**Remote operated mini dredge: product brief**

**Who needs it and why**
- Pond contractors, farms and quarries whose ponds fill with silt and sand, and who can't bring in a full-size dredge.
- Two people bring it on a trailer and run it from the bank. Nobody goes afloat.

**What it must do**
- Pump 80 m³/h of slurry with up to 30% solids to a point 3 m above the water, up to 35 m from the dredge.
- Pass stones up to 25 mm and keep out any that could jam the pump.
- Work in water from 1.2 m to 6 m deep.
- Clear loose silt and sand in lanes at least 1.2 m wide.
- Come up from full depth within 10 minutes, and hold any depth with the power off.
- Float with its deck clear of the water at every depth while it pumps.

**Limits**
- At most 2.5 m long, 1.9 m wide and 2.0 m high, without its hose.
- At most 450 kg, without its hose.
- For service ashore the underwater part may hang in air; allow for 1.5 times its weight.

**Must fit**
- 4-inch slurry hose, 100 mm bore and 110 mm outside.
- 400 V, 50 Hz three-phase supply from a generator or the mains.
- Pump motor of 7.5 kW. Any electrics under water to IP68; pump pressure rating 2 bar.
- After an overheating trip or a loss of supply, the pump stays off until someone presses start.

**Environment**
- Fresh water, abrasive sand, outdoor storage.

**Volume, cost and maker**
- 60 a year.
- Middle price: buyers compare it with hiring a dredge, so cost matters, but so does life in sand.
- The maker is a pump and welding shop. Its largest lathe swings 500 mm, and this volume can't pay for dies.

The designer's answer:

**1. What the brief asks in numbers**
- 80 m³/h is 22.2 l/s, or 2.8 m/s in a 100 mm hose. With 45 m of hose the head needed is about 3 m lift + 3.7 m friction + 1.2 m for the extra weight of 1.2 kg/l slurry at depth + 0.9 m for strainer and outlet = 8.8 m.
- 7.5 kW at 1,450 rpm is 49 N m. The motor stalls at 120 N m.
- The underwater head comes to about 306 kg. Hung in air at 1.5 times its weight, it loads each of four legs with 306 × 9.81 × 1.5 / 4 = 1,126 N.

**2. The pump goes down to the bed**
- A pump on deck needs priming, and all its weight is dry weight. The stator and rotor alone weigh 50 kg and would sit high on a small raft. A submersible pump loses part of its weight and is cooled by the pond.
- The raft is a square ring, 1,344 mm wide with a 1,004 mm opening, so the pump rises into it. Under a closed raft, pump and hose bend (1,154 mm) plus 138 mm of hull would draw 1.29 m, which is too much for a 1.2 m pond. With the ring, the soles are 0.97 m under water.
- Ropes from the bank haul the raft by four corner eyes. Thrusters would add weight and power afloat, and push poorly against skids in mud.

**3. Making a 306 kg head float**
- The float displaces 120 litres awash, and the raft weighs 40 kg. That leaves 80 kg.
- Without added lift the head would weigh about 185 kg under water. To keep the same spare lift, the float would have to be about 125 mm deeper, and the lines would carry three times the load. The room under the hood is free, so a foam-filled tank of 141 litres goes there. The head then displaces 246 litres and hangs with 60 kg.
- Spare lift is 20 kg. Over 1.01 m² of float that is 20 mm of freeboard.
- The housings above the volute are aluminium A356. The volute is ductile iron and the skids are 100 × 6 steel tube. Both hang well below the eye bolts and counter the tank's lift, which would otherwise tip the head over. I estimate 5 kg m of righting moment.

**4. Drawing silt from a wide lane**
- A half-round hood, 1,486 mm long, rides between two skids. A driven auger would sweep harder, but needs a second underwater drive and its seals.
- The tank's floor lies 78 mm over the soles. Half the flow comes from each side: 11.1 l/s / (0.078 × 0.55 m²) = 0.26 m/s along the bed. An empty hood would give about 0.07 m/s.
- An agitator under the pump loosens the bed at the middle, with its paddles 50 mm over the soles.

**5. Letting stones through**
- The strainer has 28 mm holes. Every passage after it is wider: 34 mm beside the steady bearing's housing, 41 mm at the eye, 40 mm vanes, 32 mm at the volute's tongue.
- Slurry rises in the strainer at 1.9 m/s and in the duct at 1.2 m/s. I estimate that a 28 mm stone sinks at 0.8 m/s.
- The impeller is semi-open, 220 mm across with three vanes, and runs 1 mm over a wear plate that screws can reset. I expect about 11 m of head at 90 m³/h, and 7.2 kW at 149 m³/h.
- Impeller, wear plate and agitator are cast 42CrMo4, machined soft and then hardened to 55 HRC where they wear. White iron would last longer, but its keyway and threads are hard to cut.

**6. Keeping blows off the seals**
- A stalled paddle can push sideways with 120 N m / 0.055 m = 2.2 kN. With no support below the ball bearings, that puts 2.2 kN × 383 mm = 840 N m on the shaft's 31 mm groove, about 290 MPa, and swings the seals.
- So a rubber steady bearing, lubricated by water, sits just above the agitator in the strainer's floor. A guard ring meets the bed before the paddles do.
- Two mechanical seals run in an oil chamber. A lip seal and the impeller's back vanes keep sand away from the lower one.

**7. A hoist that stays where it is left**
- Two lines keep the hood level. One worm between two wheels turns both drums equally, 28 : 1.
- Six metres of chain on each side would weigh about 10 kg, half the spare lift. I use 3 mm HMPE line (12 kN), with short chain falls at the pump.
- In air each line carries 1.5 kN. At 33.5 mm radius that is 50 N m a drum. With friction I estimate 8.5 N m at the worm; the 48 V geared motor is rated at 10 and stalls at 20.
- A 9 kN line would be only six times as strong as that 1.5 kN, and lifting practice asks seven of fibre rope: 7 × 1.5 = 10.5 kN with its splice. So I buy a 12 kN grade that keeps at least 10.5 kN when spliced. At 3 mm it fits the same drums, but costs more.
- The worm's lead angle is 4.8°, so it should lock. The load also presses its shaft's collar on the upper bearing, as a second brake.

**8. Frame**
- Two bent hoops of 25 × 3 S355 tube make four legs. They stand on 8 mm straps that run to the float's corners.
- With the raft propped at its edge, a strap without a brace would see 1,126 N × 278 mm = 313 N m beside the leg's foot, about 380 MPa against a yield of 355. A 10 mm rod brace moves the critical section outward: 1,126 N × 157 mm / 635 mm³ = 278 MPa.
- A hoist on the corner eyes would hang the head's weight on the straps too. So the hanger plates, which carry the drums, run out beside the winch into four lugs with 12 mm holes. Raft and 1.5 times the head are (40 + 1.5 × 306) × 9.81 = 4.9 kN. If two lugs take it all, each sees 2,450 N × 28.5 mm / 653 mm³ = 107 MPa. A hook 0.7 m above the lugs keeps the slings off the winch, and their sideways pull adds 27 MPa; the plate yields at 235. Each leg then carries only a quarter of the raft, 98 N.

**9. Power and hose**
- One 46 m cord carries three phases, earth and two pilot cores. The pilots put a winding thermostat in the contactor's hold-in circuit on shore, so a trip stays off.
- The cord, its gland and its potted plug come off as one sealed set. The winch lead runs down a leg and along the hose.
- The hose plugs into a collar with an O-ring and two set screws. It runs through a notch in the raft and a hose float.

**Making 60 a year**
- Pump housings, neck, hood ends and stay: sand castings, with draft and machining stock. The pump's housings, at most 494 mm across, stay within the 500 mm swing. The stay that props pump against hood would not, so it is cast apart.
- Float, hose float and tank: rotomoulded HDPE. Float and tank are foam-filled, so a puncture doesn't sink them.
- Plates, straps, strainer and hood shell: laser-cut, and folded or rolled where needed.
- Frame: welded in two halves and galvanised.
- Neck flange: faced and bored after the hood is welded, because welding moves it. The lathe can't swing the hood, so a boring mill or portable facer must be found.
- Bought: motor parts, bearings, seals, worm set, geared motor, chain, line, hose and connectors.

**Assembly and service**
1. Shrink the stator into its case; build the rotor with its bearings and seals.
2. Close the oil housing and wire the socket; fit top cover, volute, impeller, shank, suction cover, strainer and agitator, and fill the oil chamber.
3. Weld the hood, machine its neck and bolt on the skids.
4. Lower the pump onto the neck, bolt it and fit the stay.
5. Push the tank up into the hood; skirts and angle bars shut it in.
6. Build winch and frame on the foamed float, lower the raft over the pump, and link lines and hose.
- For service, the agitator comes off first, then the strainer's six screws, reached through the guard ring. Jack screws take up 6 mm of wear. This is work from below, and the worm's hold is still to be tested, so two trestles must stand under the skids first. They are to come with each dredge and stay ashore, but aren't in the model yet: steel, 1.9 m long to reach under both skids, and 0.7 m high so that the strainer can drop clear of the shank. Each is rated for 500 kg, so either could bear the full 346 kg.

**Check against the brief**
- 80 m³/h to 3 m height at 35 m, 30% solids: to be tested; at 1.2 kg/l the estimate leaves about 2 m of head.
- 25 mm stones: met; 28 mm holes and wider gaps behind them.
- Water depth 1.2 to 6 m: met; 0.97 to 6.97 m.
- 1.2 m lane: not met yet for coarse sand; silt and fine sand are to be tested. The hood spans it, but 0.26 m/s moves silt and fine sand; gravel is lifted only near the agitator. Coarse sand would stay toward the ends, so the tank's floor must come lower there.
- Raising in 10 minutes: met; 6 m takes 7.6.
- Holding without power: to be tested, with vibration.
- Deck clear of the water: to be tested. Slurry of 1.2 kg/l in 6 m of hanging hose takes 9 of the 20 kg spare. 30% solids by weight (1.23 kg/l) takes 11; by volume (1.5 kg/l) it takes 23 and puts the deck under. The buyer must say which is meant; the second needs a bigger float.
- Size: met; 2.20 × 1.69 × 1.81 m against 2.5 × 1.9 × 2.0 m.
- Mass: met; 346 kg for head and raft, 450 kg allowed.
- 1.5 times hung weight: to be tested; the strap is calculated at 278 MPa, but the legs' bending depends on how stiffly the float ties their feet. Free to spread, they would see at least 1,126 N × 436 mm / 1,022 mm³ = 480 MPa, over yield, so that tie must be calculated first, or steel ties added. This is for a raft propped at its edge, not slung by its eyes.
- Hose and motor: met; 100 mm bore, 110 mm outside, 7.5 kW.
- Supply: the motor suits 400 V, 50 Hz three-phase, but its start takes 100 A. The generator's size, or a soft starter, has to be worked out.
- IP68 and 2 bar: to be tested.
- No restart after a trip: to be tested with the shore panel, which is still to be drawn.
- Nobody afloat: met, and necessary, since the raft can't bear a person.
- Two people: enough for ropes and panel, but 346 kg needs a hoist or a slipway to launch. The hoist takes the four lugs beside the winch, never the corner eyes, so that the straps carry only the raft. The head then hangs on the winch, so the worm's hold must be tested before the first lift.
- Middle price: not costed; it needs a priced parts list to set against hire.
- Sand and outdoor storage: not shown. Slurry also runs through the A356 duct and cover, which need a wear estimate or a lining; the HDPE needs a UV-stabilised grade.

Still open: a stuck head must be freed by hauling, since the winch would only pull the raft under; its driver needs a lower current limit afloat. The steady bearing needs water, so the pump must never run dry; the panel needs an underload trip. The drum axles are greased but unsealed, and must get seals.

design.py (build123d, millimetres) builds the pieces and their assembly, and ends with product, the parts list, where each made piece names the folder of its shop programs. Its other words: bodies: what moves as one, the first standing still; joins: how the copies of a body hold; joints: a tree, each at 0 in the pose drawn; holds_by: the pair that keeps a setting, or hand, or load; couples: gears, screws, belts and cables; cables: drawn only; order: each copy with the way it comes from, and how far; show: about six seconds of the product at work; digs: goes into the ground; yearly: how many are made in a year; spec: the ratings, loads, sizes and flows of such a product; drives: what moves each axis; tools: tool points with their payload; balances: it walks, flies, swims or balances. Part 1 of 4:

FILE: design.py
"""A-frame mini dredge: a 7.5 kW slurry pump on a suction hood with skids, which hangs by two chains from the electric winch of a float."""
import functools
import math

from build123d import *


# ---------------------------------------------------------------- helpers
UP, DOWN = (0, 0, 1), (0, 0, -1)
PITCH = {4: 0.7, 5: 0.8, 6: 1, 8: 1.25, 10: 1.5, 12: 1.75, 24: 3, 25: 1.5}
CLEARANCE = {5: 5.5, 6: 6.6, 8: 9, 10: 11, 12: 13.5}
SUNK_HEAD = {5: 11.2, 6: 13.44, 8: 17.92, 10: 22.4}
DRAFT = math.tan(math.radians(1))
GASKET, GASKET_GAP = 3, 2.5  # flat rubber, and what it is squeezed to
RING_GROOVE, RING_DEPTH = 4, 2.5  # for O-rings of 3 mm cord
PIN_D, PIN_L = 6, 16  # ISO 8752 spring pins clock the pump's housings


def polar(r, angle, z=0):
    return (r * math.cos(math.radians(angle)), r * math.sin(math.radians(angle)), z)


def circle_of(r, angles, z=0):
    return [polar(r, a, z) for a in angles]


def outline(points, plane=Plane.XY):
    """A sketch through (u, v) corners; a third number rounds that corner."""
    face = Face(Wire.make_polygon([p[:2] for p in points]))
    for u, v, radius in (p for p in points if len(p) == 3):
        face = face.fillet_2d(radius, [face.vertices().sort_by_distance((u, v, 0))[0]])
    return plane * face


def half_section(points):
    """The (radius, z) section of a round piece."""
    return outline(points, Plane.XZ)


def sector(r0, r1, a0, a1, corner, z=0, shrink=0):
    """A piece of a ring with round corners, at height z, drawn in all round by shrink."""
    r0, r1, turn = r0 + shrink, r1 - shrink, math.degrees(shrink / r0)
    a0, a1 = a0 + turn, a1 - turn
    inner, outer = circle_of(r0, (a1, (a0 + a1) / 2, a0)), circle_of(r1, (a0, (a0 + a1) / 2, a1))
    face = Face(Wire([Edge.make_three_point_arc(*outer), Edge.make_line(outer[2], inner[0]),
                      Edge.make_three_point_arc(*inner), Edge.make_line(inner[2], outer[0])]))
    return Pos(0, 0, z) * face.fillet_2d(corner, face.vertices())


def groove(r, z, width=RING_GROOVE, depth=RING_DEPTH):
    """The section of a groove about z in a spigot of radius r."""
    return half_section([(r - depth, z - width / 2), (r + 1, z - width / 2), (r + 1, z + width / 2), (r - depth, z + width / 2)])


def drilled(places, along, d, depth, **more):
    return [dict(at=tuple(p), along=tuple(along), d=d, depth=depth, **more) for p in places]


def clear(places, along, size, through, sunk=False):
    """Clearance holes for screws of that size."""
    return drilled(places, along, CLEARANCE[size], through + size / 2, **({"countersink": SUNK_HEAD[size]} if sunk else {}))


def tapped(places, along, size, length):
    """Tapped holes, with the tap drill three pitches deeper."""
    core = round(size - PITCH[size] + 0.01, 1)
    return drilled(places, along, core, round(length + 3 * PITCH[size] + 0.3 * core, 1), tap=size, tap_depth=length)


def counterbored(places, along, d, depth):
    return drilled(places, along, d, depth, angle=180)


def pin_hole(at, along, tight):
    """The hole that a spring pin is driven half into, or the wider one that it finds."""
    return drilled([at], along, PIN_D, PIN_L / 2 + 1.8) if tight else drilled([at], along, PIN_D + 0.3, PIN_L / 2 + 3)


def drill(holes):
    """Cuts these holes into the piece that is being built."""
    cutters = []
    for hole in holes:
        r, depth = hole["d"] / 2, hole["depth"]
        point = 0 if hole.get("angle") == 180 else r * math.tan(math.radians(31))
        mouth = [(r, 0)]
        if "tap" in hole:
            mouth = [(hole["tap"] / 2, 0), (hole["tap"] / 2, hole["tap_depth"]), (r, hole["tap_depth"])]
        if "countersink" in hole:
            mouth = [(hole["countersink"] / 2, 0), (r, hole["countersink"] / 2 - r)]
        section = half_section([(0, -1), (mouth[0][0], -1), *mouth, (r, depth - point), (0, depth)])
        cutters.append(Plane(hole["at"], z_dir=hole["along"]) * Solid.revolve(section, 360, Axis.Z))
    add(cutters, mode=Mode.SUBTRACT)


def seated(places, along, d, depth, size, through):
    """Counterbores, and the clearance holes that run on from their floors."""
    return counterbored(places, along, d, depth), clear([tuple(Vector(p) + Vector(along) * depth) for p in places], along, size, through - depth)


def bent_rod(corners, radius, d, wall=0):
    """Rod or tube along corners that are rounded to one centre-line radius."""
    with BuildPart() as rod:
        with BuildLine() as path:
            FilletPolyline(*corners, radius=radius)
        with BuildSketch(Plane(corners[0], z_dir=Vector(corners[1]) - Vector(corners[0]))):
            Circle(d / 2)
            if wall:
                Circle(d / 2 - wall, mode=Mode.SUBTRACT)
        sweep(path=path.wire())
    return rod.part


def rounded(core, radius):
    """A shape grown all round, which rounds its edges to that radius."""
    with BuildPart() as body:
        add(core)
        offset(amount=radius, kind=Kind.ARC)
    return body.part


def standing(at, way):
    """Places a piece with its +z along way."""
    return Location(Plane(at, z_dir=way))


# ---------------------------------------------------------------- levels
DEPTH_RANGE = 6000
SKID_D, SKID_WALL = 100, 6
SKID_Z = SKID_D / 2
HOOD_Z = 44
NECK_H = 319
SUCTION_Z, SUCTION_T = HOOD_Z + NECK_H, 17
VOLUTE_Z, VOLUTE_H = SUCTION_Z + SUCTION_T, 123
CASE_Z, CASE_H = VOLUTE_Z + VOLUTE_H, 302
COVER_Z, COVER_H = CASE_Z + CASE_H, 121
TOP_Z = COVER_Z + COVER_H
FLOAT_Z, FLOAT_H = 896, 93
DECK_Z = FLOAT_Z + FLOAT_H
HOOP_Z = 1583
CORNERS = [Rot(0, 0, a) for a in (0, 90, 180, 270)]
TWO_WAYS = [Rot(0, 0, a) for a in (0, 180)]

# ---------------------------------------------------------------- float and frame
# The float carries the head. Awash it displaces 120 litres. The raft weighs 40 kg; the head weighs 306 kg, displaces 246 litres (141 of them the
# tank in its hood) and so hangs with 60 kg. That leaves 20 kg of lift to spare, and the deck 20 mm over the water. The skids keep the head upright.
# Haul ropes on the four eyes move raft and head together. Ashore the raft lies on the hood.
FLOAT_HALF, OPENING_R, FLOAT_WALL, FLOAT_EDGE = 672, 502, 4, 10
FOAM_IN = FLOAT_WALL + 0.2  # the foam fills the shell
NOTCH_HALF, NOTCH_DEPTH, NOTCH_CORNER = 122, 45, 14
HULL_DEPTH, HULL_SIDE, HULL_RAKE, HULL_INNER = 65, 45, 20, 18  # the hull under the chine: its depth, and its slopes at the sides, bow and stern, and opening
FILL_D, FILL_AT = 20, [(i * 570, j * 462, -HULL_DEPTH) for i in (1, -1) for j in (1, -1)]  # the foam is poured into the upturned shell at its four flats
RIVET_D, RIVET_L, RIVET_FLANGE_D, RIVET_FLANGE_T, RIVET_THREAD = 11, 24, 16, 2, 20  # closed M8 rivet nuts
SHOE_T, SHOE_SCREW_IN, SHOE_SCREW_DOWN = 4, 102, 38
SHOE_OUT = FLOAT_HALF + RIVET_FLANGE_T + SHOE_T
SHOE_SCREWS = [((-SHOE_SCREW_IN, 0, -SHOE_SCREW_DOWN), (0, 1, 0)), ((0, -SHOE_SCREW_IN, -SHOE_SCREW_DOWN), (1, 0, 0))]
STERN_EYE = (-20, FLOAT_HALF, 23)  # under the notch, for the hose float's lanyard
FLOAT_NUTS = [turn * Pos(SHOE_OUT, SHOE_OUT, FLOAT_H + SHOE_T) * standing(*screw) * Pos(0, 0, FLOAT_HALF - SHOE_OUT) for turn in CORNERS for screw in SHOE_SCREWS]
FLOAT_NUTS += [standing(STERN_EYE, (0, 1, 0))]


def rivet_holes(places):
    return [hole for place in places for hole in drilled([place.position], -place.z_axis.direction, RIVET_D, 12)]


FLOAT_HOLES = drilled(FILL_AT, UP, FILL_D, 14) + rivet_holes(FLOAT_NUTS)


def hull_side(at, slope, way):
    """A wall of the float's core at that distance from the middle, and the slope that runs on under it."""
    chine, floor = FLOAT_EDGE * math.tan(math.radians(45 - slope / 2)), FLOAT_EDGE - HULL_DEPTH
    return [(at, FLOAT_H - FLOAT_EDGE), (at, chine), (at + way * (chine - floor) / math.tan(math.radians(slope)), floor)]


@functools.cache
def float_body(inset=0):
    """The float's outside, or with an inset the room in it."""
    def mirrored(right):
        return right + [(-p[0], *p[1:]) for p in right[::-1]]

    half, opening = FLOAT_HALF - FLOAT_EDGE, hull_side(OPENING_R + FLOAT_EDGE, HULL_INNER, 1)
    notch = [(NOTCH_HALF + FLOAT_EDGE, FLOAT_H - NOTCH_DEPTH - FLOAT_EDGE, NOTCH_CORNER + FLOAT_EDGE), (NOTCH_HALF + FLOAT_EDGE, FLOAT_H)]
    with BuildPart() as core:
        extrude(outline(mirrored(hull_side(half, HULL_SIDE, -1)), Plane.XZ), FLOAT_HALF, both=True)
        extrude(outline(mirrored(hull_side(half, HULL_RAKE, -1)), Plane.YZ), FLOAT_HALF, both=True, mode=Mode.INTERSECT)
        revolve(half_section([(0, opening[0][1]), *opening, (0, opening[-1][1])]), Axis.Z, mode=Mode.SUBTRACT)
        extrude(outline(mirrored(notch), Plane.XZ), FLOAT_HALF, dir=(0, 1, 0), mode=Mode.SUBTRACT)
    return rounded(core.part, FLOAT_EDGE - inset)


def make_float():
    with BuildPart() as piece:
        add(float_body())
        add(float_body(FLOAT_WALL), mode=Mode.SUBTRACT)
        drill(FLOAT_HOLES)
    return piece.part


def make_foam_core():
    with BuildPart() as piece:
        add(float_body(FOAM_IN))
        with Locations(*FLOAT_NUTS):
            Cylinder(RIVET_D / 2 + 0.1, 2 * RIVET_L + 0.2, mode=Mode.SUBTRACT)
    return piece.part


def make_rivet_nut():
    """The origin is under its flange. The bulge that setting raises behind the wall is left out"""
    r, top = RIVET_D / 2, RIVET_FLANGE_T
    with BuildPart() as piece:
        revolve(half_section([(0, -RIVET_L), (r - 0.5, -RIVET_L), (r, 0.5 - RIVET_L), (r, 0), (RIVET_FLANGE_D / 2, 0), (RIVET_FLANGE_D / 2, top), (4, top), (4, -RIVET_THREAD), (0, -RIVET_THREAD)]), Axis.Z)
    return piece.part


def make_fill_plug():
    with BuildPart() as piece:
        revolve(half_section([(0, -2), (14, -2), (14, 0), (FILL_D / 2, 0), (FILL_D / 2, FLOAT_WALL), (0, FLOAT_WALL)]), Axis.Z)
    return piece.part


SHOE_SIZE, SHOE_H, SHOE_CUT = 124, 90, 56
SHOE_RELIEF, SHOE_SEAM = 10, 4.2  # where the bends and the walls end, from the corner
SHOE_SLOT = 13  # upright, so that the shoe bears on the deck and not on its screws; the legs spring enough to follow the moulding's size
SHOE_AT = Pos(SHOE_OUT, SHOE_OUT, DECK_Z + SHOE_T)


def make_shoe():
    """Caps a corner of the float. The origin is the outer corner of its top."""
    s, t, bend = SHOE_SIZE, SHOE_T, 2 * SHOE_T
    with BuildPart() as piece:
        with BuildSketch(Plane.YZ.offset(-s)):
            with Locations((-bend, -bend)):
                Circle(bend)
                Circle(t, mode=Mode.SUBTRACT)
                Rectangle(bend, bend, align=Align.MIN, mode=Mode.INTERSECT)
        extrude(amount=s - SHOE_RELIEF)
        wall = [(-s, -SHOE_H), (-SHOE_SEAM, -SHOE_H), (-SHOE_SEAM, -bend - t), (-SHOE_RELIEF, -bend - t), (-SHOE_RELIEF, -bend), (-s, -bend)]
        extrude(outline(wall, Plane.XZ), t, dir=(0, -1, 0))
        with BuildSketch(Plane.XZ):
            with Locations((-SHOE_SCREW_IN, -SHOE_SCREW_DOWN)):
                SlotOverall(SHOE_SLOT, CLEARANCE[8], rotation=90)
        extrude(amount=t, mode=Mode.SUBTRACT)
        mirror(about=Plane((0, 0, 0), z_dir=(1, -1, 0)))
        top = [(-s, -bend), (-SHOE_RELIEF, -bend), (-SHOE_RELIEF, -SHOE_RELIEF), (-bend, -SHOE_RELIEF), (-bend, -s), (SHOE_CUT - s, -s), (-s, SHOE_CUT - s)]
        extrude(outline(top), t, dir=DOWN)
    return piece.part


STRAP_T, STRAP_FROM, STRAP_WIDE, STRAP_NARROW = 8, 503, 84, 36
STRAP_L = (2 * (SHOE_OUT - SHOE_SIZE) + SHOE_CUT) / math.sqrt(2) - STRAP_FROM
FOOT_XY, VENT_D = 372, 12  # under each leg a hole lets air and zinc out of the hoop in the galvanising bath


def make_deck_strap():
    with BuildPart() as piece:
        extrude(outline([(0, -STRAP_WIDE / 2, 4), (STRAP_L, -STRAP_NARROW / 2), (STRAP_L, STRAP_NARROW / 2), (0, STRAP_WIDE / 2, 4)]), STRAP_T, dir=UP)
        with Locations((FOOT_XY * math.sqrt(2) - STRAP_FROM, 0)):
            Hole(VENT_D / 2)
    return piece.part


LEG_D, LEG_WALL, LEG_BEND = 25, 3, 50
HOOP_HALF, HOOP_Y = 91, 38
FOOT = Vector(FOOT_XY, FOOT_XY, DECK_Z + STRAP_T)
LEG_WAY = (Vector(HOOP_HALF, HOOP_Y, HOOP_Z) - FOOT).normalized()
LEG_SLOPE = math.degrees(math.asin(LEG_WAY.Z))
LEG_END = FOOT + LEG_WAY * (LEG_D / 2 / math.tan(math.radians(LEG_SLOPE)) + 0.2) - Vector(0, HOOP_Y, HOOP_Z)
HOOP_CORNERS = [tuple(LEG_END), (HOOP_HALF, 0, 0), (-HOOP_HALF, 0, 0), (-LEG_END.X, LEG_END.Y, LEG_END.Z)]
FEET = [turn * Location(Plane((side * FOOT.X, FOOT.Y, FOOT.Z), x_dir=(side * LEG_WAY.X, LEG_WAY.Y, 0), z_dir=UP)) for turn in TWO_WAYS for side in (1, -1)]
SOCKET_D, SOCKET_WALL, SOCKET_L = 30, 2.4, 45


def make_leg_hoop():
    with BuildPart() as piece:
        add(bent_rod(HOOP_CORNERS, LEG_BEND, LEG_D, LEG_WALL))
    return piece.part


def make_leg_socket():
    """A mitred stub that stands the square end of a leg on its strap."""
    with BuildPart() as piece:
        with BuildSketch(Plane.XY.offset(-SOCKET_D)):
            Circle(SOCKET_D / 2)
            Circle(SOCKET_D / 2 - SOCKET_WALL, mode=Mode.SUBTRACT)
        extrude(amount=SOCKET_D + SOCKET_L)
        split(bisect_by=Plane.XY.rotated((0, LEG_SLOPE - 90, 0)), keep=Keep.TOP)
    return piece.part


BRACE_D, BRACE_BEND, BRACE_OUT, BRACE_UP, BRACE_LAP = 10, 20, 105, 120, 35
LEG_DIR = Vector(polar(1, LEG_SLOPE)[0], 0, polar(1, LEG_SLOPE)[1])
BRACE_KNEE = LEG_DIR * BRACE_UP + Vector(-LEG_DIR.Z, 0, LEG_DIR.X) * (LEG_D + BRACE_D) / 2
BRACE_CORNERS = [(-BRACE_OUT - BRACE_LAP, 0, BRACE_D / 2), (-BRACE_OUT, 0, BRACE_D / 2), tuple(BRACE_KNEE), tuple(BRACE_KNEE + LEG_DIR * BRACE_LAP)]


def make_brace():
    with BuildPart() as piece:
        add(bent_rod(BRACE_CORNERS, BRACE_BEND, BRACE_D))
    return piece.part


EYE_D, EYE_BEND, EYE_LAP, EYE_STAGGER, EYE_KNEES = 12, 30, 85, 11, (30, 12)
EYE_LOOP = [(117, 124, -16), (83, 158, 44), (72, 93, 55)]  # its corners, from the shoe's
EYE_CORNERS = [(-EYE_LAP, EYE_D / 2, -EYE_STAGGER), (EYE_KNEES[0], EYE_D / 2, -EYE_STAGGER), *EYE_LOOP, (EYE_D / 2, EYE_KNEES[1], EYE_STAGGER), (EYE_D / 2, -EYE_LAP, EYE_STAGGER)]
EYE_HANGING = Location((0, 0, 0), (1, 1, 0), 180)  # the rear left eye is welded on with its loop down
EYES = [turn * SHOE_AT * Pos(0, 0, -SHOE_SCREW_DOWN) * (EYE_HANGING if k == 1 else Location()) for k, turn in enumerate(CORNERS)]


def make_mooring_eye():
    """Its legs lie along both walls of a shoe, cross at the corner and open into an upright loop for a haul rope."""
    with BuildPart() as piece:
        add(bent_rod(EYE_CORNERS, EYE_BEND, EYE_D))
    return piece.part


# ---------------------------------------------------------------- winch block
BLOCK_GAP, CHEEK_T, BLOCK_H, BLOCK_TOP_HALF, BLOCK_TOP_R = 68, 3, 211, 37, 8
BLOCK_Z = HOOP_Z + math.sqrt((LEG_D / 2) ** 2 - (HOOP_Y - BLOCK_GAP / 2) ** 2)  # the hanger plates stand on the hoops
LOBE_X, LOBE_Z, LOBE_R = 46, 51, 50
AXLE_D, AXLE_X, AXLE_Z = 16, 50, 48
AXLES = [(-AXLE_X, AXLE_Z), (AXLE_X, AXLE_Z)]
SPACERS = [(k * x, z) for x, z in ((22, 200), (24, 183)) for k in (-1, 1)]
CHEEK_HOLES = [(AXLES, CLEARANCE[8]), (SPACERS, CLEARANCE[6])]
FLANK = math.atan2(LOBE_X - BLOCK_TOP_HALF + BLOCK_TOP_R, BLOCK_H - BLOCK_TOP_R - LOBE_Z) + math.asin(
    (LOBE_R - BLOCK_TOP_R) / math.hypot(LOBE_X - BLOCK_TOP_HALF + BLOCK_TOP_R, BLOCK_H - BLOCK_TOP_R - LOBE_Z))  # from upright
BAND_T, BAND_WRAP = 2, 22  # the band ends this many degrees under the lobes' widest point
SPACER_D = 14

# A gearmotor turns one upright worm, and this two drums against each other, 28 : 1. Each winds the 3 mm HMPE line (12 kN) of one fall: 6.3 mm a turn
# of the worm, 0.8 m a minute. With friction the head asks 2 N m of the motor under water, and 8.5 in air. The worm's lead of 4.8 degrees locks it, and the
# collar of its shaft, which the load presses on the upper bearing, is a second brake that holds the head wherever it is left.
# Worm and wheels are a catalogue set for 50 mm centres, packed with gear grease. With the head in air a wheel bears 52 N m: 290 MPa on flanks good for 520.
MODULE, TEETH, BACKLASH, PRESSURE_ANGLE = 2.5, 28, 0.2, 20
WORM_PITCH, WHEEL_R = math.pi * MODULE, TEETH * MODULE / 2
WORM_R = AXLE_X - WHEEL_R
WORM_CREST_R, WORM_ROOT_R, FLANK_SLOPE = WORM_R + MODULE, WORM_R - 1.25 * MODULE, math.tan(math.radians(PRESSURE_ANGLE))
WHEEL_FROM, WHEEL_TO, WHEEL_RIM_R, WHEEL_HUB_R, WHEEL_BORE, WHEEL_PRESS = 3, 23, WHEEL_R + 1.5 * MODULE, 21, 30, 0.04  # lengths run from the drum's rear end
WHEEL_MID = (WHEEL_FROM + WHEEL_TO) / 2
WHEEL_KEY_W, WHEEL_KEY_H, WHEEL_KEY_L, WHEEL_KEY_SUNK, WHEEL_KEY_FROM, WHEEL_KEYWAY = 8, 7, 18, 4, 0.5, 3.3  # DIN 6885 B
WHEEL_KEY_TO = WHEEL_KEY_FROM + WHEEL_KEY_L
DRUM_W, FLANGE_FROM, BED_FROM, BED_TO, FLANGE_TO = 57.5, 27.5, 32, 53, 56.5
DRUM_HUB_R, DRUM_STEP_R, DRUM_CORE_R, DRUM_FLANGE_R, DRUM_BORE, AXLE_PLAY = 14, 30, 19, 39, 16, 0.15
DRUM_SEAT_R = (WHEEL_BORE + WHEEL_PRESS) / 2
DRUM_REAR = [(DRUM_SEAT_R - 0.5, 0), (DRUM_SEAT_R, 1), (DRUM_SEAT_R, WHEEL_TO), (DRUM_STEP_R, WHEEL_TO), (DRUM_STEP_R, FLANGE_FROM), (DRUM_FLANGE_R - 0.5, FLANGE_FROM), (DRUM_FLANGE_R, FLANGE_FROM + 0.5)]
DRUM_FRONT = [(DRUM_FLANGE_R, FLANGE_TO - 0.5), (DRUM_FLANGE_R - 0.5, FLANGE_TO), (DRUM_HUB_R, FLANGE_TO), (DRUM_HUB_R, DRUM_W - 0.5), (DRUM_HUB_R - 0.5, DRUM_W)]
DRUM_BED = (DRUM_FLANGE_R, (BED_FROM + BED_TO) / 2, BED_TO - BED_FROM, DRUM_FLANGE_R - DRUM_CORE_R)  # radius, middle, width, depth
ROPE_D, ROPE_TOP_R, ROPE_MEAN_R = 3, 33.5, 28  # six layers of seven turns hold 7.1 m, so the first layer stays on the drum at full depth
ANCHOR_R, ROPE_STOP = 21, (8.5, 5.5)  # the line's stopper knot lies in a pocket that the wheel shuts: diameter and length
DRUM_HOLES = drilled([(ANCHOR_R, 0, WHEEL_TO)], UP, ROPE_STOP[0] + 0.5, ROPE_STOP[1] + 3.2) + drilled([(ANCHOR_R, 0, WHEEL_TO)], UP, ROPE_D + 0.5, BED_FROM - WHEEL_TO + 4)
KEEPER_R, KEEPER_T, KEEPER_W, KEEPER_MOUTH = DRUM_FLANGE_R + 1, 2, 28, (22, 70)  # the rope leaves its guard between these angles under the level
WORM_Y, FALL_Y = DRUM_W / 2 - WHEEL_MID, DRUM_W / 2 - DRUM_BED[1]
JOURNAL_D, JOURNAL_PLAY, WORM_SEAT_PLAY, WORM_HUB_R, WORM_COLLAR_R, WORM_KEY, WORM_KEY_PLAY, WORM_KEY_DEPTH = 16, 0.1, 0.03, 11.5, 16, 8, 0.1, 11
WORM_BEARING_W, WORM_BEARING_T, WORM_BEARINGS_Z, WORM_BEARING_SCREW_X = 40, 15, (2, 80), 14
WORM_FOOT, WORM_FROM, WORM_TO, WORM_COLLAR_Z, WORM_TOP = 17.5, 30, 66, 72, 94  # heights in the block
WORM_PIN_D, WORM_PIN_L, WORM_PIN_Z = 5, 22, 24  # ISO 8752
JOURNAL_R, WORM_SEAT_R = (JOURNAL_D - JOURNAL_PLAY) / 2, (JOURNAL_D - WORM_SEAT_PLAY) / 2
WORM_SHAFT_LOWER = [(JOURNAL_R - 0.75, WORM_BEARINGS_Z[0]), (JOURNAL_R, WORM_BEARINGS_Z[0] + 0.75), (JOURNAL_R, WORM_FOOT), (WORM_SEAT_R, WORM_FOOT + 1), (WORM_SEAT_R, WORM_COLLAR_Z), (WORM_COLLAR_R, WORM_COLLAR_Z)]
WORM_SHAFT_UPPER = [(WORM_COLLAR_R, WORM_BEARINGS_Z[1]), (JOURNAL_R, WORM_BEARINGS_Z[1]), (JOURNAL_R, WORM_TOP - 0.75), (JOURNAL_R - 0.75, WORM_TOP)]
WORM_PILOT = drilled([(0, 0, WORM_TOP)], DOWN, WORM_KEY, WORM_KEY_DEPTH + 6)
WORM_PIN_HOLE = drilled([(WORM_HUB_R, 0, WORM_PIN_Z)], (-1, 0, 0), WORM_PIN_D, 2 * WORM_HUB_R + 3)
GEARMOTOR_D, GEARMOTOR_L, GEARMOTOR_OFFSET, GEARMOTOR_Z = 56, 78, 15, WORM_BEARINGS_Z[1] + WORM_BEARING_T  # it stands on the upper bearing, and its output is off its middle
GEARMOTOR_SCREWS, GEARMOTOR_THREAD = [(x, WORM_Y - GEARMOTOR_OFFSET + y) for x, y, _ in circle_of(13, (200, 270, 340))], 12
OUTPUT_D, OUTPUT_IN, OUTPUT_OUT, OUTPUT_GEAR = 12, 5, 11, (20, 6)  # the last gear keeps the shaft in its case: diameter and width
LEAD_D, LEAD_OUT_Z, LEAD_HOLE_D = 8, 160, 12  # the motor's lead leaves through the rear cheek
HANGER_T, HANGER_FOOT_HALF, HANGER_H = 5, 58, 100
LIFT_X, LIFT_Z, LIFT_R, LIFT_D = 116, 15, 14, 12  # the hoist's lugs run out under the ends of the block's band
HANGER_WINDOW = [(13, WORM_FROM - 3, 3), (13, WORM_TO + 3, 3), (10, WORM_BEARINGS_Z[1] + 1, 2)]  # half of it; it clears the worm and the collar
HANGER_GAP = BLOCK_GAP - 2 * HANGER_T
HANGER_SCREWS = [(k * WORM_BEARING_SCREW_X, z + WORM_BEARING_T / 2) for z in WORM_BEARINGS_Z for k in (-1, 1)]
HANGER_HOLES = clear([(x, z, HANGER_T) for x, z in HANGER_SCREWS], DOWN, 6, HANGER_T, True)
WORM_BEARING_HOLES = [hole for k in (-1, 1) for hole in tapped([(x, k * HANGER_GAP / 2, WORM_BEARING_T / 2) for x, _ in HANGER_SCREWS[:2]], (0, -k, 0), 6, 13)]
WORM_BEARING_HOLES += clear([(x, y, 0) for x, y in GEARMOTOR_SCREWS], UP, 5, WORM_BEARING_T, True)


def pear(inset=0):
    """The block's outline."""
    lobe, top = LOBE_R - inset, BLOCK_TOP_R - inset
    c, s = math.cos(FLANK), math.sin(FLANK)
    x, z = BLOCK_TOP_HALF - BLOCK_TOP_R, BLOCK_H - BLOCK_TOP_R
    edges = [Edge.make_line((-LOBE_X, LOBE_Z - lobe), (LOBE_X, LOBE_Z - lobe)), Edge.make_line((-x, z + top), (x, z + top))]
    for k in (1, -1):
        low, high = (k * (LOBE_X + lobe * c), LOBE_Z + lobe * s), (k * (x + top * c), z + top * s)
        edges += [Edge.make_three_point_arc((k * LOBE_X, LOBE_Z - lobe), (k * (LOBE_X + lobe), LOBE_Z), low), Edge.make_line(low, high),
                  Edge.make_tangent_arc(high, (-k * s, c, 0), (k * x, z + top))]
    return Face(Wire.combine(edges)[0])


def make_block_cheek():
    with BuildPart() as piece:
        extrude(pear(), CHEEK_T, dir=UP)
        for places, d in CHEEK_HOLES:
            with Locations(*places):
                Hole(d / 2)
    return piece.part


def make_rear_cheek():
    with BuildPart() as piece:
        add(make_block_cheek())
        with Locations((0, LEAD_OUT_Z)):
            Hole(LEAD_HOLE_D / 2)
    return piece.part


def make_lead_grommet():
    r, bore = LEAD_HOLE_D / 2, LEAD_D / 2
    return turned([(bore, -2), (r, -2), (r + 0.8, 0), (r, 0), (r, CHEEK_T), (r + 2, CHEEK_T), (r + 2, CHEEK_T + 2), (bore, CHEEK_T + 2)])


def make_block_band():
    with BuildPart() as piece:
        extrude(pear(), BLOCK_GAP, dir=UP)
        extrude(pear(BAND_T), BLOCK_GAP, dir=UP, mode=Mode.SUBTRACT)
        x, z, _ = polar(2 * LOBE_R, -BAND_WRAP)
        right = [(LOBE_X + x, -5), (LOBE_X + x, LOBE_Z + z), (LOBE_X, LOBE_Z)]
        extrude(outline(right + [(-u, v) for u, v in right[::-1]]), BLOCK_GAP, dir=UP, mode=Mode.SUBTRACT)
    return piece.part


def make_hanger_plate():
    """Carries the drums, and ends in two lugs for a hoist, so that the head's weight stays off the legs."""
    with BuildPart() as piece:
        with BuildSketch():
            add(pear(BAND_T + 1))
            Rectangle(2 * HANGER_FOOT_HALF, LOBE_Z, align=(Align.CENTER, Align.MIN))
            with Locations((0, LIFT_Z)):
                SlotCenterToCenter(2 * LIFT_X, 2 * LIFT_R)
            Rectangle(2 * BLOCK_H, HANGER_H, align=(Align.CENTER, Align.MIN), mode=Mode.INTERSECT)
            add(outline(HANGER_WINDOW + [(-x, z, r) for x, z, r in HANGER_WINDOW[::-1]]), mode=Mode.SUBTRACT)
        extrude(amount=HANGER_T, dir=UP)
        with Locations(*AXLES):
            Hole(AXLE_D / 2 + 0.1)
        with Locations((-LIFT_X, LIFT_Z), (LIFT_X, LIFT_Z)):
            Hole(LIFT_D / 2)
        drill(HANGER_HOLES)
    return piece.part


def make_worm_bearing():
    """Two of them carry the worm, and the hoops lean on each other through them; the load lifts the shaft's collar against the upper one."""
    with BuildPart() as piece:
        Box(WORM_BEARING_W, HANGER_GAP, WORM_BEARING_T, align=(Align.CENTER, Align.CENTER, Align.MIN))
        with Locations((0, WORM_Y)):
            Hole(JOURNAL_D / 2)
        drill(WORM_BEARING_HOLES)
    return piece.part


def make_worm_shaft():
    """The origin is the block's foot."""
    with BuildPart() as piece:
        revolve(half_section([(0, WORM_BEARINGS_Z[0]), *WORM_SHAFT_LOWER, *WORM_SHAFT_UPPER, (0, WORM_TOP)]), Axis.Z)
        drill(WORM_PILOT + WORM_PIN_HOLE)
        with BuildSketch(Plane.XY.offset(WORM_TOP)):
            RegularPolygon((WORM_KEY + WORM_KEY_PLAY) / 2, 6, major_radius=False)
        extrude(amount=-WORM_KEY_DEPTH, mode=Mode.SUBTRACT)
    return piece.part


def make_winch_motor():
    """The origin is the middle of the block, at the motor's foot."""
    with BuildPart() as piece:
        with Locations((0, WORM_Y - GEARMOTOR_OFFSET)):
            Cylinder(GEARMOTOR_D / 2, GEARMOTOR_L, align=(Align.CENTER, Align.CENTER, Align.MIN))
        chamfer(piece.edges().filter_by(GeomType.CIRCLE), 1)
        drill(counterbored([(0, WORM_Y, 0)], UP, OUTPUT_D + 0.1, OUTPUT_IN) + counterbored([(x, y, 0) for x, y in GEARMOTOR_SCREWS], UP, 5, GEARMOTOR_THREAD))
        with Locations((0, WORM_Y, OUTPUT_IN - 0.05)):
            Cylinder(OUTPUT_GEAR[0] / 2 + 0.1, OUTPUT_GEAR[1] + 0.1, align=(Align.CENTER, Align.CENTER, Align.MIN), mode=Mode.SUBTRACT)
    return piece.part


def make_winch_motor_shaft():
    with BuildPart() as piece:
        Cylinder(OUTPUT_D / 2, OUTPUT_IN, align=(Align.CENTER, Align.CENTER, Align.MIN))
        with Locations((0, 0, OUTPUT_IN)):
            Cylinder(OUTPUT_GEAR[0] / 2, OUTPUT_GEAR[1], align=(Align.CENTER, Align.CENTER, Align.MIN))
        with BuildSketch():
            RegularPolygon(WORM_KEY / 2, 6, major_radius=False)
        extrude(amount=-OUTPUT_OUT)
        chamfer(piece.faces().sort_by(Axis.Z)[0].edges(), 0.5)
    return piece.part


def half_thread(r):
    """Half the thickness of the worm's thread at that radius."""
    return WORM_PITCH / 4 + (WORM_R - r) * FLANK_SLOPE


def make_worm():
    """One start, right-handed. The origin is the block's foot."""
    side = [(r, WORM_PITCH / 2 - half_thread(r)) for r in (WORM_ROOT_R, WORM_CREST_R + 0.5)]
    turn = Solid.sweep(half_section([(r, -z) for r, z in side] + side[::-1]), Edge.make_helix(WORM_PITCH, WORM_PITCH, WORM_R), is_frenet=True)
    with BuildPart() as piece:
        revolve(half_section([(JOURNAL_D / 2, WORM_FOOT), (WORM_HUB_R, WORM_FOOT), (WORM_HUB_R, WORM_FROM), (WORM_CREST_R, WORM_FROM), (WORM_CREST_R, WORM_TO), (WORM_HUB_R, WORM_TO),
                              (WORM_HUB_R, WORM_COLLAR_Z), (JOURNAL_D / 2, WORM_COLLAR_Z)]), Axis.Z)
        for k in range(-3, 3):
            add(Pos(0, 0, AXLE_Z + k * WORM_PITCH) * turn, mode=Mode.SUBTRACT)
        drill(WORM_PIN_HOLE)
    return piece.part


def tooth_flank(r, off, side):
    """The angle from the middle of a gap that the worm's thread sweeps at radius r, in the slice that lies off the wheel's middle."""
    swept = []
    for angle in (math.radians(k / 4) for k in range(-140, 141)):
        across = AXLE_X - r * math.cos(angle)
        if math.hypot(across, off) < WORM_CREST_R + 0.5 * MODULE:
            thread = WORM_PITCH * math.atan2(off, across) / math.tau + side * (half_thread(math.hypot(across, off)) + BACKLASH / 2)
            swept.append(side * (angle - (r * math.sin(angle) - thread) / WHEEL_R))
    return side * math.degrees(max(swept))


def tooth_gap(off):
    """The room between two teeth of the wheel in that slice."""
    root = AXLE_X - math.sqrt((WORM_CREST_R + 0.2 * MODULE) ** 2 - off ** 2)
    radii = (root, (root + WHEEL_RIM_R) / 2, WHEEL_RIM_R + 0.5)
    left, right = [[polar(r, tooth_flank(r, off, side), WHEEL_MID + off) for r in radii] for side in (-1, 1)]
    return Wire([Edge.make_three_point_arc(*left), Edge.make_line(left[2], right[2]), Edge.make_three_point_arc(*right[::-1]), Edge.make_line(right[0], left[0])])


def make_worm_wheel():
    """Its throat wraps the worm, so that each tooth bears along a line."""
    reach = WHEEL_TO - WHEEL_MID + 0.5
    gap = Solid.make_loft([tooth_gap(k * reach / 2) for k in range(-2, 3)])
    with BuildPart() as piece:
        revolve(half_section([(WHEEL_BORE / 2, 0), (WHEEL_HUB_R, 0), (WHEEL_HUB_R, WHEEL_FROM), (WHEEL_RIM_R, WHEEL_FROM), (WHEEL_RIM_R, WHEEL_TO), (WHEEL_BORE / 2, WHEEL_TO)]), Axis.Z)
        with Locations((0, 0, WHEEL_MID)):
            Torus(AXLE_X, WORM_R - MODULE, mode=Mode.SUBTRACT)
        with PolarLocations(0, TEETH):
            add(gap, mode=Mode.SUBTRACT)
        Box(WHEEL_BORE / 2 + WHEEL_KEYWAY, WHEEL_KEY_W, 3 * WHEEL_TO, align=(Align.MAX, Align.CENTER, Align.CENTER), mode=Mode.SUBTRACT)
    return piece.part


def make_wheel_key():
    with BuildPart() as piece:
        with Locations((WHEEL_KEY_SUNK - WHEEL_BORE / 2, 0, WHEEL_KEY_FROM)):
            Box(WHEEL_KEY_H, WHEEL_KEY_W, WHEEL_KEY_L, align=(Align.MAX, Align.CENTER, Align.MIN))
    return piece.part


def make_drum():
    """Carries its worm wheel behind the inner flange, and turns on a greased axle."""
    with BuildPart() as piece:
        revolve(half_section([(DRUM_BORE / 2, 0), *DRUM_REAR, *DRUM_FRONT, (DRUM_BORE / 2, DRUM_W)]), Axis.Z)
        revolve(groove(*DRUM_BED), Axis.Z, mode=Mode.SUBTRACT)
        with BuildSketch(Plane.YZ.offset(WHEEL_KEY_SUNK - WHEEL_BORE / 2)):
            SlotCenterToCenter(2 * WHEEL_KEY_TO, WHEEL_KEY_W, rotation=90)
        extrude(amount=-WHEEL_KEY_H, mode=Mode.SUBTRACT)
        drill(DRUM_HOLES)
    return piece.part


def make_rope():
    """As it lies on its drum, with the end that runs through the flange to its stop."""
    (d, length), top = ROPE_STOP, ROPE_TOP_R + ROPE_D / 2
    with BuildPart() as piece:
        revolve(half_section([(DRUM_CORE_R, BED_FROM), (top, BED_FROM, 2), (top, BED_TO - 0.5, 2), (DRUM_CORE_R, BED_TO - 0.5)]), Axis.Z)
        with Locations((ANCHOR_R, 0, WHEEL_TO + 0.3)):
            Cylinder(d / 2, length, align=(Align.CENTER, Align.CENTER, Align.MIN))
            Cylinder(ROPE_D / 2, BED_FROM - WHEEL_TO + ROPE_D, align=(Align.CENTER, Align.CENTER, Align.MIN))
    return piece.part


def make_rope_guard():
    """Shuts the bed in, a third of a rope off both flanges: slack turns can't ride over them, or reach the teeth."""
    low, high = KEEPER_MOUTH
    with BuildPart() as piece:
        revolve(half_section([(KEEPER_R, 0), (KEEPER_R + KEEPER_T, 0), (KEEPER_R + KEEPER_T, KEEPER_W), (KEEPER_R, KEEPER_W)]), Axis.Z, 360 - high + low)
    return piece.part


def post_holes(size):
    return tapped([(0, 0, 0)], UP, size, 2 * size) + tapped([(0, 0, BLOCK_GAP)], DOWN, size, 2 * size)


def post(d, size):
    with BuildPart() as piece:
        Cylinder(d / 2, BLOCK_GAP, align=(Align.CENTER, Align.CENTER, Align.MIN))
        chamfer(piece.edges().filter_by(GeomType.CIRCLE), 0.5)
        drill(post_holes(size))
    return piece.part


def make_drum_axle():
    return post(AXLE_D - AXLE_PLAY, 8)


def make_block_spacer():
    return post(SPACER_D, 6)


def in_block(x, z, y):
    """A place in the block, with +z toward the viewer."""
    return Pos(x, y, BLOCK_Z + z) * Rot(90, 0, 0)


# ---------------------------------------------------------------- hood and skids
HOOD_R, HOOD_T, HOOD_HALF = 302, 4, 692
NECK_R, NECK_FLARE, NECK_WALL, NECK_BLEND, NECK_FLANGE, NECK_BORE_R = 238, 9, 9, 35, 14, 180
NECK_PAD, NECK_PAD_T, NECK_LAP = (284, 272), 6, 15  # the neck sits on the shell like a saddle: half-axes and thickness of its pad, and its lap over the opening
NECK_BOLT_R, NECK_BOLTS, NECK_GRIP = 213, range(30, 390, 60), 12
NECK_SEATS = counterbored(circle_of(NECK_BOLT_R, NECK_BOLTS, NECK_H - NECK_FLANGE), UP, 22, NECK_FLANGE - NECK_GRIP)
NECK_HOLES = clear(circle_of(NECK_BOLT_R, NECK_BOLTS, NECK_H), DOWN, 12, NECK_GRIP)
STAY_SCREWS_X, STAY_SLOT = (-305, -345), 15  # slots let the stay be set against the duct


def seam_points(gap=0, count=72):
    """The neck's seam as (x, angle from the hood's crest)."""
    points = [polar(1, 360 * k / count) for k in range(count)]
    return [((NECK_PAD[0] + gap) * c, math.asin(NECK_PAD[1] * s / HOOD_R) + gap * s / HOOD_R) for c, s, _ in points]


def seam_wedge(gap=0):
    """What lies inside the seam, with sides square to the hood."""
    points = seam_points(gap)
    loops = [Edge.make_spline([Vector(x, z * math.tan(a), z) for x, a in points], periodic=True, parameters=list(range(len(points) + 1))) for z in (100, NECK_H + 10)]
    return Solid.make_loft([Wire([loop]) for loop in loops], ruled=True)


def make_hood_shell():
    with BuildPart() as piece:
        with BuildSketch(Plane.YZ):
            Circle(HOOD_R)
            Circle(HOOD_R - HOOD_T, mode=Mode.SUBTRACT)
            split(bisect_by=Plane.XZ, keep=Keep.BOTTOM)
        extrude(amount=HOOD_HALF, both=True)
        add(seam_wedge(-NECK_LAP), mode=Mode.SUBTRACT)
        with BuildSketch(Plane.XY.offset(HOOD_R)):
            with Locations(*[(x, 0) for x in STAY_SCREWS_X]):
                SlotOverall(STAY_SLOT, CLEARANCE[8])
        extrude(amount=-2 * HOOD_T, mode=Mode.SUBTRACT)
    return piece.part


def neck_radius(z):
    return NECK_R + (NECK_H - z) * math.tan(math.radians(NECK_FLARE))


@functools.cache
def neck_outside(stock=0):
    with BuildPart() as body:
        Cylinder(HOOD_R + NECK_PAD_T, 800, rotation=(0, 90, 0))
        revolve(half_section([(0, 100), (neck_radius(100), 100), (neck_radius(400), 400), (0, 400)]), Axis.Z)
        fillet([e for e in body.edges() if e.geom_type not in (GeomType.LINE, GeomType.CIRCLE)], NECK_BLEND)
        split(bisect_by=Plane.XY.offset(NECK_H + stock), keep=Keep.BOTTOM)
    return body.part


@functools.cache
def neck_inside(stock=0):
    under, bore = NECK_H - NECK_FLANGE, NECK_BORE_R - stock
    with BuildPart() as body:
        Cylinder(HOOD_R, 800, rotation=(0, 90, 0))
        revolve(half_section([(0, 100), (neck_radius(100) - NECK_WALL, 100), (neck_radius(under) - NECK_WALL, under, 3), (bore, under), (bore, NECK_H + 40), (0, NECK_H + 40)]), Axis.Z)
    return body.part


def make_neck():
    """Its flange is faced and bored when the hood is welded, and takes the pump's spigot."""
    with BuildPart() as piece:
        add(neck_outside())
        add(seam_wedge(), mode=Mode.INTERSECT)
        add(neck_inside(), mode=Mode.SUBTRACT)
        drill(NECK_SEATS + NECK_HOLES)
    return piece.part


SKID_X, SKID_HALF, SKID_RISE, SKID_BEND, SKID_CAP_T = 795, 1050, 208, 192, 3
SKID_CORNERS = [(0, -SKID_HALF, SKID_RISE), (0, -SKID_HALF, 0), (0, SKID_HALF, 0), (0, SKID_HALF, SKID_RISE)]
SKID_BOLTS_Y, BUSH_HOLE, BUSH_L, BUSH_PROUD = (-180, 0, 180), 30, 38, 2
BUSH_D = BUSH_HOLE - 0.3
BUSH_HOLES = tapped([(0, 0, 0)], UP, 12, 24)
SADDLE_T, SADDLE_HALF, SADDLE_ARC = 2, 410, 140
EAR_L, EAR_ROOT, EAR_W, EAR_ANGLE = 100, 2, 10, SADDLE_ARC - 90  # a level ear at each end, beside the hood: its length, and the flats before and after its bend
END_H = SKID_X - SKID_D / 2 - BUSH_PROUD - HOOD_HALF  # from the shell to the bushes
END_WALL, END_BEVEL_H, END_FACE_R, END_FOOT_R, END_FOOT_TOP, END_LIP, END_LIP_HALF = 9, 46, 254, 272, 74, 16, 225
PANEL_R, PANEL_DEPTH, PANEL_FROM = 240, 5, 82
END_GRIP = END_WALL - 2  # under the spot faces
END_SEATS = counterbored([(y, SKID_Z - HOOD_Z, END_H - END_WALL) for y in SKID_BOLTS_Y], UP, 26, END_WALL - END_GRIP)
END_HOLES = clear([(y, SKID_Z - HOOD_Z, END_H) for y in SKID_BOLTS_Y], DOWN, 12, END_GRIP)


def arch(r, z, low=0, high=None, corner=0):
    """What lies of a circle above y = low, and under y = high."""
    a = math.sqrt(r * r - low * low)
    edges = [Edge.make_line((-a, low, z), (a, low, z))]
    if high is None:
        edges.append(Edge.make_three_point_arc((a, low, z), (0, r, z), (-a, low, z)))
    else:
        b, mid = math.sqrt(r * r - high * high), (low + high) / 2
        m = math.sqrt(r * r - mid * mid)
        edges += [Edge.make_three_point_arc((a, low, z), (m, mid, z), (b, high, z)), Edge.make_line((b, high, z), (-b, high, z)),
                  Edge.make_three_point_arc((-b, high, z), (-m, mid, z), (-a, low, z))]
    face = Face(Wire(edges))
    return face.fillet_2d(corner, face.vertices()) if corner else face


@functools.cache
def end_outside():
    """The hood's end, lying on its open side, with +y up."""
    with BuildPart() as body:
        loft([arch(HOOD_R, 0), arch(END_FACE_R, END_BEVEL_H)])
        loft([arch(HOOD_R - 1, 0, 0, END_FOOT_TOP + 14), arch(END_FOOT_R, END_H, 0, END_FOOT_TOP - 6)])
        loft([arch(PANEL_R - 3, END_BEVEL_H - PANEL_DEPTH, PANEL_FROM + 3, corner=8), arch(PANEL_R, END_BEVEL_H + 0.5, PANEL_FROM, corner=10)], mode=Mode.SUBTRACT)
        lip = [(-END_LIP_HALF - END_LIP, 1), (-END_LIP_HALF, -END_LIP, 10), (END_LIP_HALF, -END_LIP, 10), (END_LIP_HALF + END_LIP, 1)]
        extrude(outline(lip, Plane.XY.offset(END_H)), END_WALL, dir=DOWN)
    return body.part


@functools.cache
def end_inside():
    with BuildPart() as body:
        loft([arch(HOOD_R - 9, -1, -30), arch(END_FACE_R + 1, END_BEVEL_H - PANEL_DEPTH - END_WALL, -30)])
        loft([arch(HOOD_R - 8, -1, -30, END_FOOT_TOP + 4), arch(END_FOOT_R - 4, END_H - END_WALL, -30, END_FOOT_TOP - 12)])
    return body.part


def make_hood_end():
    with BuildPart() as piece:
        add(end_outside())
        add(end_inside(), mode=Mode.SUBTRACT)
        drill(END_SEATS + END_HOLES)
    return piece.part


# A foam-filled tank takes most of the head's weight under water. It presses up into the hood, and ashore it lies on the skirt bars. Its floor is the
# hood's roof, 78 mm over the soles: the carrier water comes in at the corners between skirts and skids and under the skirts, which the suction
# bends inward, and sweeps along the bed at 0.3 m/s to the well round the strainer. The flat on its crest leads air to the well
TANK_R, TANK_HALF, TANK_SIDE, TANK_FLOOR, TANK_CREST, WELL_R = HOOD_R - HOOD_T - 3, 712, 274, 33.5, 282, 160
TANK_EDGE, TANK_BEVEL = 10, (22, 25)
TANK_FILL_AT = [(k * 600, 0, TANK_FLOOR) for k in (1, -1)]
TANK_HOLES = drilled(TANK_FILL_AT, UP, FILL_D, 14)


@functools.cache
def tank_body(inset=0):
    """The tank's outside, or with an inset the room in it."""
    half, r, (along, down) = TANK_HALF - TANK_EDGE, TANK_R - TANK_EDGE, TANK_BEVEL
    side, floor, crest = TANK_SIDE - TANK_EDGE, TANK_FLOOR + TANK_EDGE, TANK_CREST - TANK_EDGE
    with BuildPart() as core:
        revolve(outline([(-half, 0), (-half, r - down), (along - half, r), (half - along, r), (half, r - down), (half, 0)]), Axis.X, 180)
        extrude(outline([(-side, floor), (side, floor), (side, crest), (-side, crest)], Plane.YZ), TANK_HALF, both=True, mode=Mode.INTERSECT)
        Hole(WELL_R + TANK_EDGE)
    return rounded(core.part, TANK_EDGE - inset)


def make_hood_tank():
    with BuildPart() as piece:
        add(tank_body())
        add(tank_body(FLOAT_WALL), mode=Mode.SUBTRACT)
        drill(TANK_HOLES)
    return piece.part


def make_tank_foam():
    with BuildPart() as piece:
        add(tank_body(FOAM_IN))
    return piece.part


SKIRT_T, SKIRT_HALF, SKIRT_ABOVE, SKIRT_BELOW, SKIRT_ANGLE = 8, 690, 18, 61, 3.5
SKIRT_STUDS_X, BAR_T, BAR_W, BAR_LEDGE, BAR_ABOVE = range(-645, 646, 215), 4, 30, 40, 17  # an angle 40 x 30 x 4, whose corner lies so far over the studs
BAR_HOLES = clear([(x, BAR_ABOVE, 0) for x in SKIRT_STUDS_X], UP, 8, BAR_T)
SKIRTS = [turn * Pos(0, 0, HOOD_Z) * Rot(SKIRT_ANGLE, 0, 0) * Pos(0, HOOD_R - HOOD_T, 0) * Rot(90, 0, 0) for turn in TWO_WAYS]
STUDS = [skirt * Pos(x, 0, 0) for skirt in SKIRTS for x in SKIRT_STUDS_X]
STUD_L, STUD_FOOT_D, STUD_FOOT_T = 22, 16, 2

def make_skirt():
    with BuildPart() as piece:
        extrude(outline([(-SKIRT_HALF, -SKIRT_BELOW), (SKIRT_HALF, -SKIRT_BELOW), (SKIRT_HALF, SKIRT_ABOVE), (-SKIRT_HALF, SKIRT_ABOVE)]), SKIRT_T, dir=UP)
        with Locations(*[(x, 0) for x in SKIRT_STUDS_X]):
            Hole((STUD_FOOT_D + 1) / 2)
    return piece.part


def make_skirt_bar():
    """Clamps the skirt, and its ledge shuts the tank in."""
    with BuildPart() as piece:
        extrude(outline([(0, 0), (BAR_W, 0), (BAR_W, BAR_T), (BAR_T, BAR_T), (BAR_T, BAR_LEDGE), (0, BAR_LEDGE)], Plane.YZ), SKIRT_HALF, both=True)
        drill(BAR_HOLES)
    return piece.part


def make_skirt_stud():
    """As welded: its foot has melted to the shell's curve."""
    with BuildPart() as piece:
        revolve(half_section([(0, 0), (STUD_FOOT_D / 2, 0), (STUD_FOOT_D / 2, STUD_FOOT_T), (4, STUD_FOOT_T), (4, STUD_L - 0.6), (3.4, STUD_L), (0, STUD_L)]), Axis.Z)
        with Locations((0, 0, HOOD_R - HOOD_T + 0.02)):
            Cylinder(HOOD_R - HOOD_T, 2 * STUD_FOOT_D, rotation=(0, 90, 90), mode=Mode.INTERSECT)
    return piece.part


def make_skid():
    with BuildPart() as piece:
        add(bent_rod(SKID_CORNERS, SKID_BEND, SKID_D, SKID_WALL))
        with Locations(*[standing((-SKID_D / 2, y, 0), (-1, 0, 0)) for y in SKID_BOLTS_Y]):
            Hole(BUSH_HOLE / 2, 20)
    return piece.part


def disc(d, t, bore=0):
    with BuildPart() as piece:
        Cylinder(d / 2, t, align=(Align.CENTER, Align.CENTER, Align.MIN))
        if bore:
            Hole(bore / 2)
    return piece.part


def make_skid_cap():
    return disc(SKID_D - 1, SKID_CAP_T)


def make_skid_bush():
    """Welded into the skid, and blind so that the tube stays tight; its flat face keeps the skid from rolling."""
    with BuildPart() as piece:
        Cylinder(BUSH_D / 2, BUSH_L, align=(Align.CENTER, Align.CENTER, Align.MIN))
        chamfer(piece.edges().filter_by(GeomType.CIRCLE), 0.5)
        drill(BUSH_HOLES)
    return piece.part


def make_saddle():
    """Doubles the skid where it carries the hood."""
    r, t, half = SKID_D / 2, SADDLE_T, SADDLE_HALF
    back = t * math.tan(math.radians(EAR_ANGLE / 2))
    inner, outer = Vector(EAR_ROOT + back, t), Vector(EAR_ROOT + 2 * back, 0)
    tips = [tuple(corner + Vector(polar(EAR_W + k * back, EAR_ANGLE)))[:2] for corner, k in ((outer, 2), (inner, 1))]
    ear = [(0, 0), (outer.X, outer.Y, 2 * t), *tips, (inner.X, inner.Y, t), (0, t)]
    c, s, _ = polar(1, SADDLE_ARC)
    with BuildPart() as piece:
        revolve(outline([(r, -half), (r + t, -half), (r + t, half), (r, half)]), Axis((0, 0, 0), (0, -1, 0)), SADDLE_ARC)
        for y in (-half, half - EAR_L):
            extrude(outline(ear, Plane((r * c, y, r * s), x_dir=(-s, 0, c), z_dir=(0, 1, 0))), EAR_L, dir=(0, 1, 0))
    return piece.part


# ---------------------------------------------------------------- motor case and top cover
# The slurry rises in a duct along the motor and cools it. The housings over the iron volute are of aluminium, so that the head hangs upright.
CASE_R, CASE_FLANGE_R, CASE_FLANGE_T, LAND_R = 157, 184, 12, 155  # the foot stands on the volute inside the land; the port gasket lies outside it
CASE_STEPS, CASE_STEP = (183, 200, 218), 1.5
DUCT = (140, 233, 153, 276, 12)  # radii, angles and corner at the top
PASSAGE = (164, 217, 159, 264, 14)
PORT = (165, 216, 160, 201, 15)
DUCT_FLANGE = (140, 247, 150, 279, 14)
DUCT_FOOT_TO, DUCT_CHIN = 209, 20
WINDOWS_Z, WINDOW_H, WINDOW_R, WINDOW_DEPTH = (115, 162, 209), 35, (176, 216), 18
STATOR_R, STATOR_BORE_R, STATOR_AT, STACK = 145, 93.5, 122, 90  # IEC 180 lamination
SPIGOT_R, CASE_FOOT_T, BRACKET_R, BRACKET_HALF = 100, 30, 148, 14
BRACKET_SEAT = CASE_H - BRACKET_HALF
CASE_SEAL_R, CASE_HUB_R, CASE_STEP_Z, CASE_HUB_H = 97, 109, 46, 59  # the O-ring's bore is narrower than the pilot's, so that it passes the level pipe's hole uncut
PIPE_D, PIPE_PITCH, PIPE_BORE, PIPE_L, PIPE_IN, PIPE_HOLE_D = 13.2, 1.337, 9, 90, 10, 15  # R 1/4 nipples, ISO 7
PIPE_ANGLE, LEVEL_Z, DRAIN_Z = 90, CASE_Z + 33, VOLUTE_Z + 84
GASKET_RIM = 8  # the duct's gasket lies in a pocket, and round it the cover bears on bare metal
CASE_BORE_TOP = [(BRACKET_R + 0.7, CASE_H), (BRACKET_R, CASE_H - 1.5), (BRACKET_R, BRACKET_SEAT), (STATOR_R + 0.5, BRACKET_SEAT),
                 (STATOR_R + 0.5, STATOR_AT + STACK + 6), (STATOR_R, STATOR_AT + STACK + 3), (STATOR_R, STATOR_AT), (STATOR_R - 6, STATOR_AT)]
CASE_ROOM = [(STATOR_R - 6, STATOR_AT - 10, 3), (STATOR_R + 2, STATOR_AT - 24, 8), (STATOR_R + 1, CASE_FOOT_T, 10), (CASE_HUB_R + 2, CASE_FOOT_T, 6), (CASE_HUB_R, CASE_HUB_H, 2)]
CASE_BORE_FOOT = [(SPIGOT_R + 1, 0), (SPIGOT_R, 2), (SPIGOT_R, CASE_STEP_Z), (CASE_SEAL_R + 1, CASE_STEP_Z), (CASE_SEAL_R, CASE_STEP_Z + 2), (CASE_SEAL_R, CASE_HUB_H)]
OIL_SCREW_R, OIL_SCREWS = 115, range(0, 360, 60)
HOUSING_SCREWS = circle_of(OIL_SCREW_R, (30, 150, 270))
VOLUTE_SCREW_R, VOLUTE_SCREWS = 143, range(72, 432, 90)
CASE_PIN, OIL_PIN, VOLUTE_PIN, COVER_PIN = [polar(r, a)[:2] for r, a in ((OIL_SCREW_R, 210), (OIL_SCREW_R, 330), (VOLUTE_SCREW_R, 207), (138, 20))]
TOP_SCREWS = circle_of(174, range(292, 505, 53)) + circle_of(238, (166, 205, 244))
STAY_SCREW_Z, STAY_BOSS = 105, (11, 16)  # radius and height of the boss in the duct that keeps this hole blind


def duct_radius(z):
    return DUCT[1] - (CASE_H - z) * DRAFT


CASE_HOLES = (tapped(circle_of(OIL_SCREW_R, OIL_SCREWS), UP, 8, 16) + tapped(circle_of(VOLUTE_SCREW_R, VOLUTE_SCREWS), UP, 10, 18)
              + tapped([(x, y, CASE_H) for x, y, _ in TOP_SCREWS], DOWN, 8, CASE_FLANGE_T + 2.5)
              + tapped([(-duct_radius(STAY_SCREW_Z), 0, STAY_SCREW_Z)], (1, 0, 0), 8, 16) + tapped(HOUSING_SCREWS, UP, 8, 14)
              + pin_hole((*CASE_PIN, 0), UP, False) + pin_hole((*VOLUTE_PIN, 0), UP, True)
              + drilled([polar(CASE_R + 1, PIPE_ANGLE, LEVEL_Z - CASE_Z)], polar(-1, PIPE_ANGLE), PIPE_HOLE_D, 66))


def pipe_thread(r, z, through):
    return drilled([polar(r, PIPE_ANGLE, z)], polar(-1, PIPE_ANGLE), 11.8, through + 8, tap=PIPE_D, tap_depth=PIPE_IN + 3, pitch=PIPE_PITCH)


def duct_seal(rim, z=0):
    """The passage's outline, wider all round by rim."""
    return sector(*PASSAGE[:4], PASSAGE[4] + rim, z, -rim)


def flange_outline(z, shrink=0):
    return (Face(Wire.make_circle(CASE_FLANGE_R - shrink, Plane.XY.offset(z))) + sector(*DUCT_FLANGE, z, shrink)).face()


def flange(z, t):
    return Solid.make_loft([flange_outline(z).outer_wire(), flange_outline(z + t, 1.3 * DRAFT * t).outer_wire()])


def window_cutters(stand_out=5):
    """Blind vents in the duct's side wall."""
    side = Plane(polar(0, 0), x_dir=polar(1, DUCT[3]), z_dir=polar(1, DUCT[3] + 90)).offset(stand_out)
    low, high = WINDOW_R
    return [Solid.extrude(outline([(low, -z, 4), (high, -z, 4), (high, -z - WINDOW_H, 4), (low, -z - WINDOW_H, 4)], side),
                          side.z_dir * -(WINDOW_DEPTH + stand_out + 3)) for z in WINDOWS_Z]
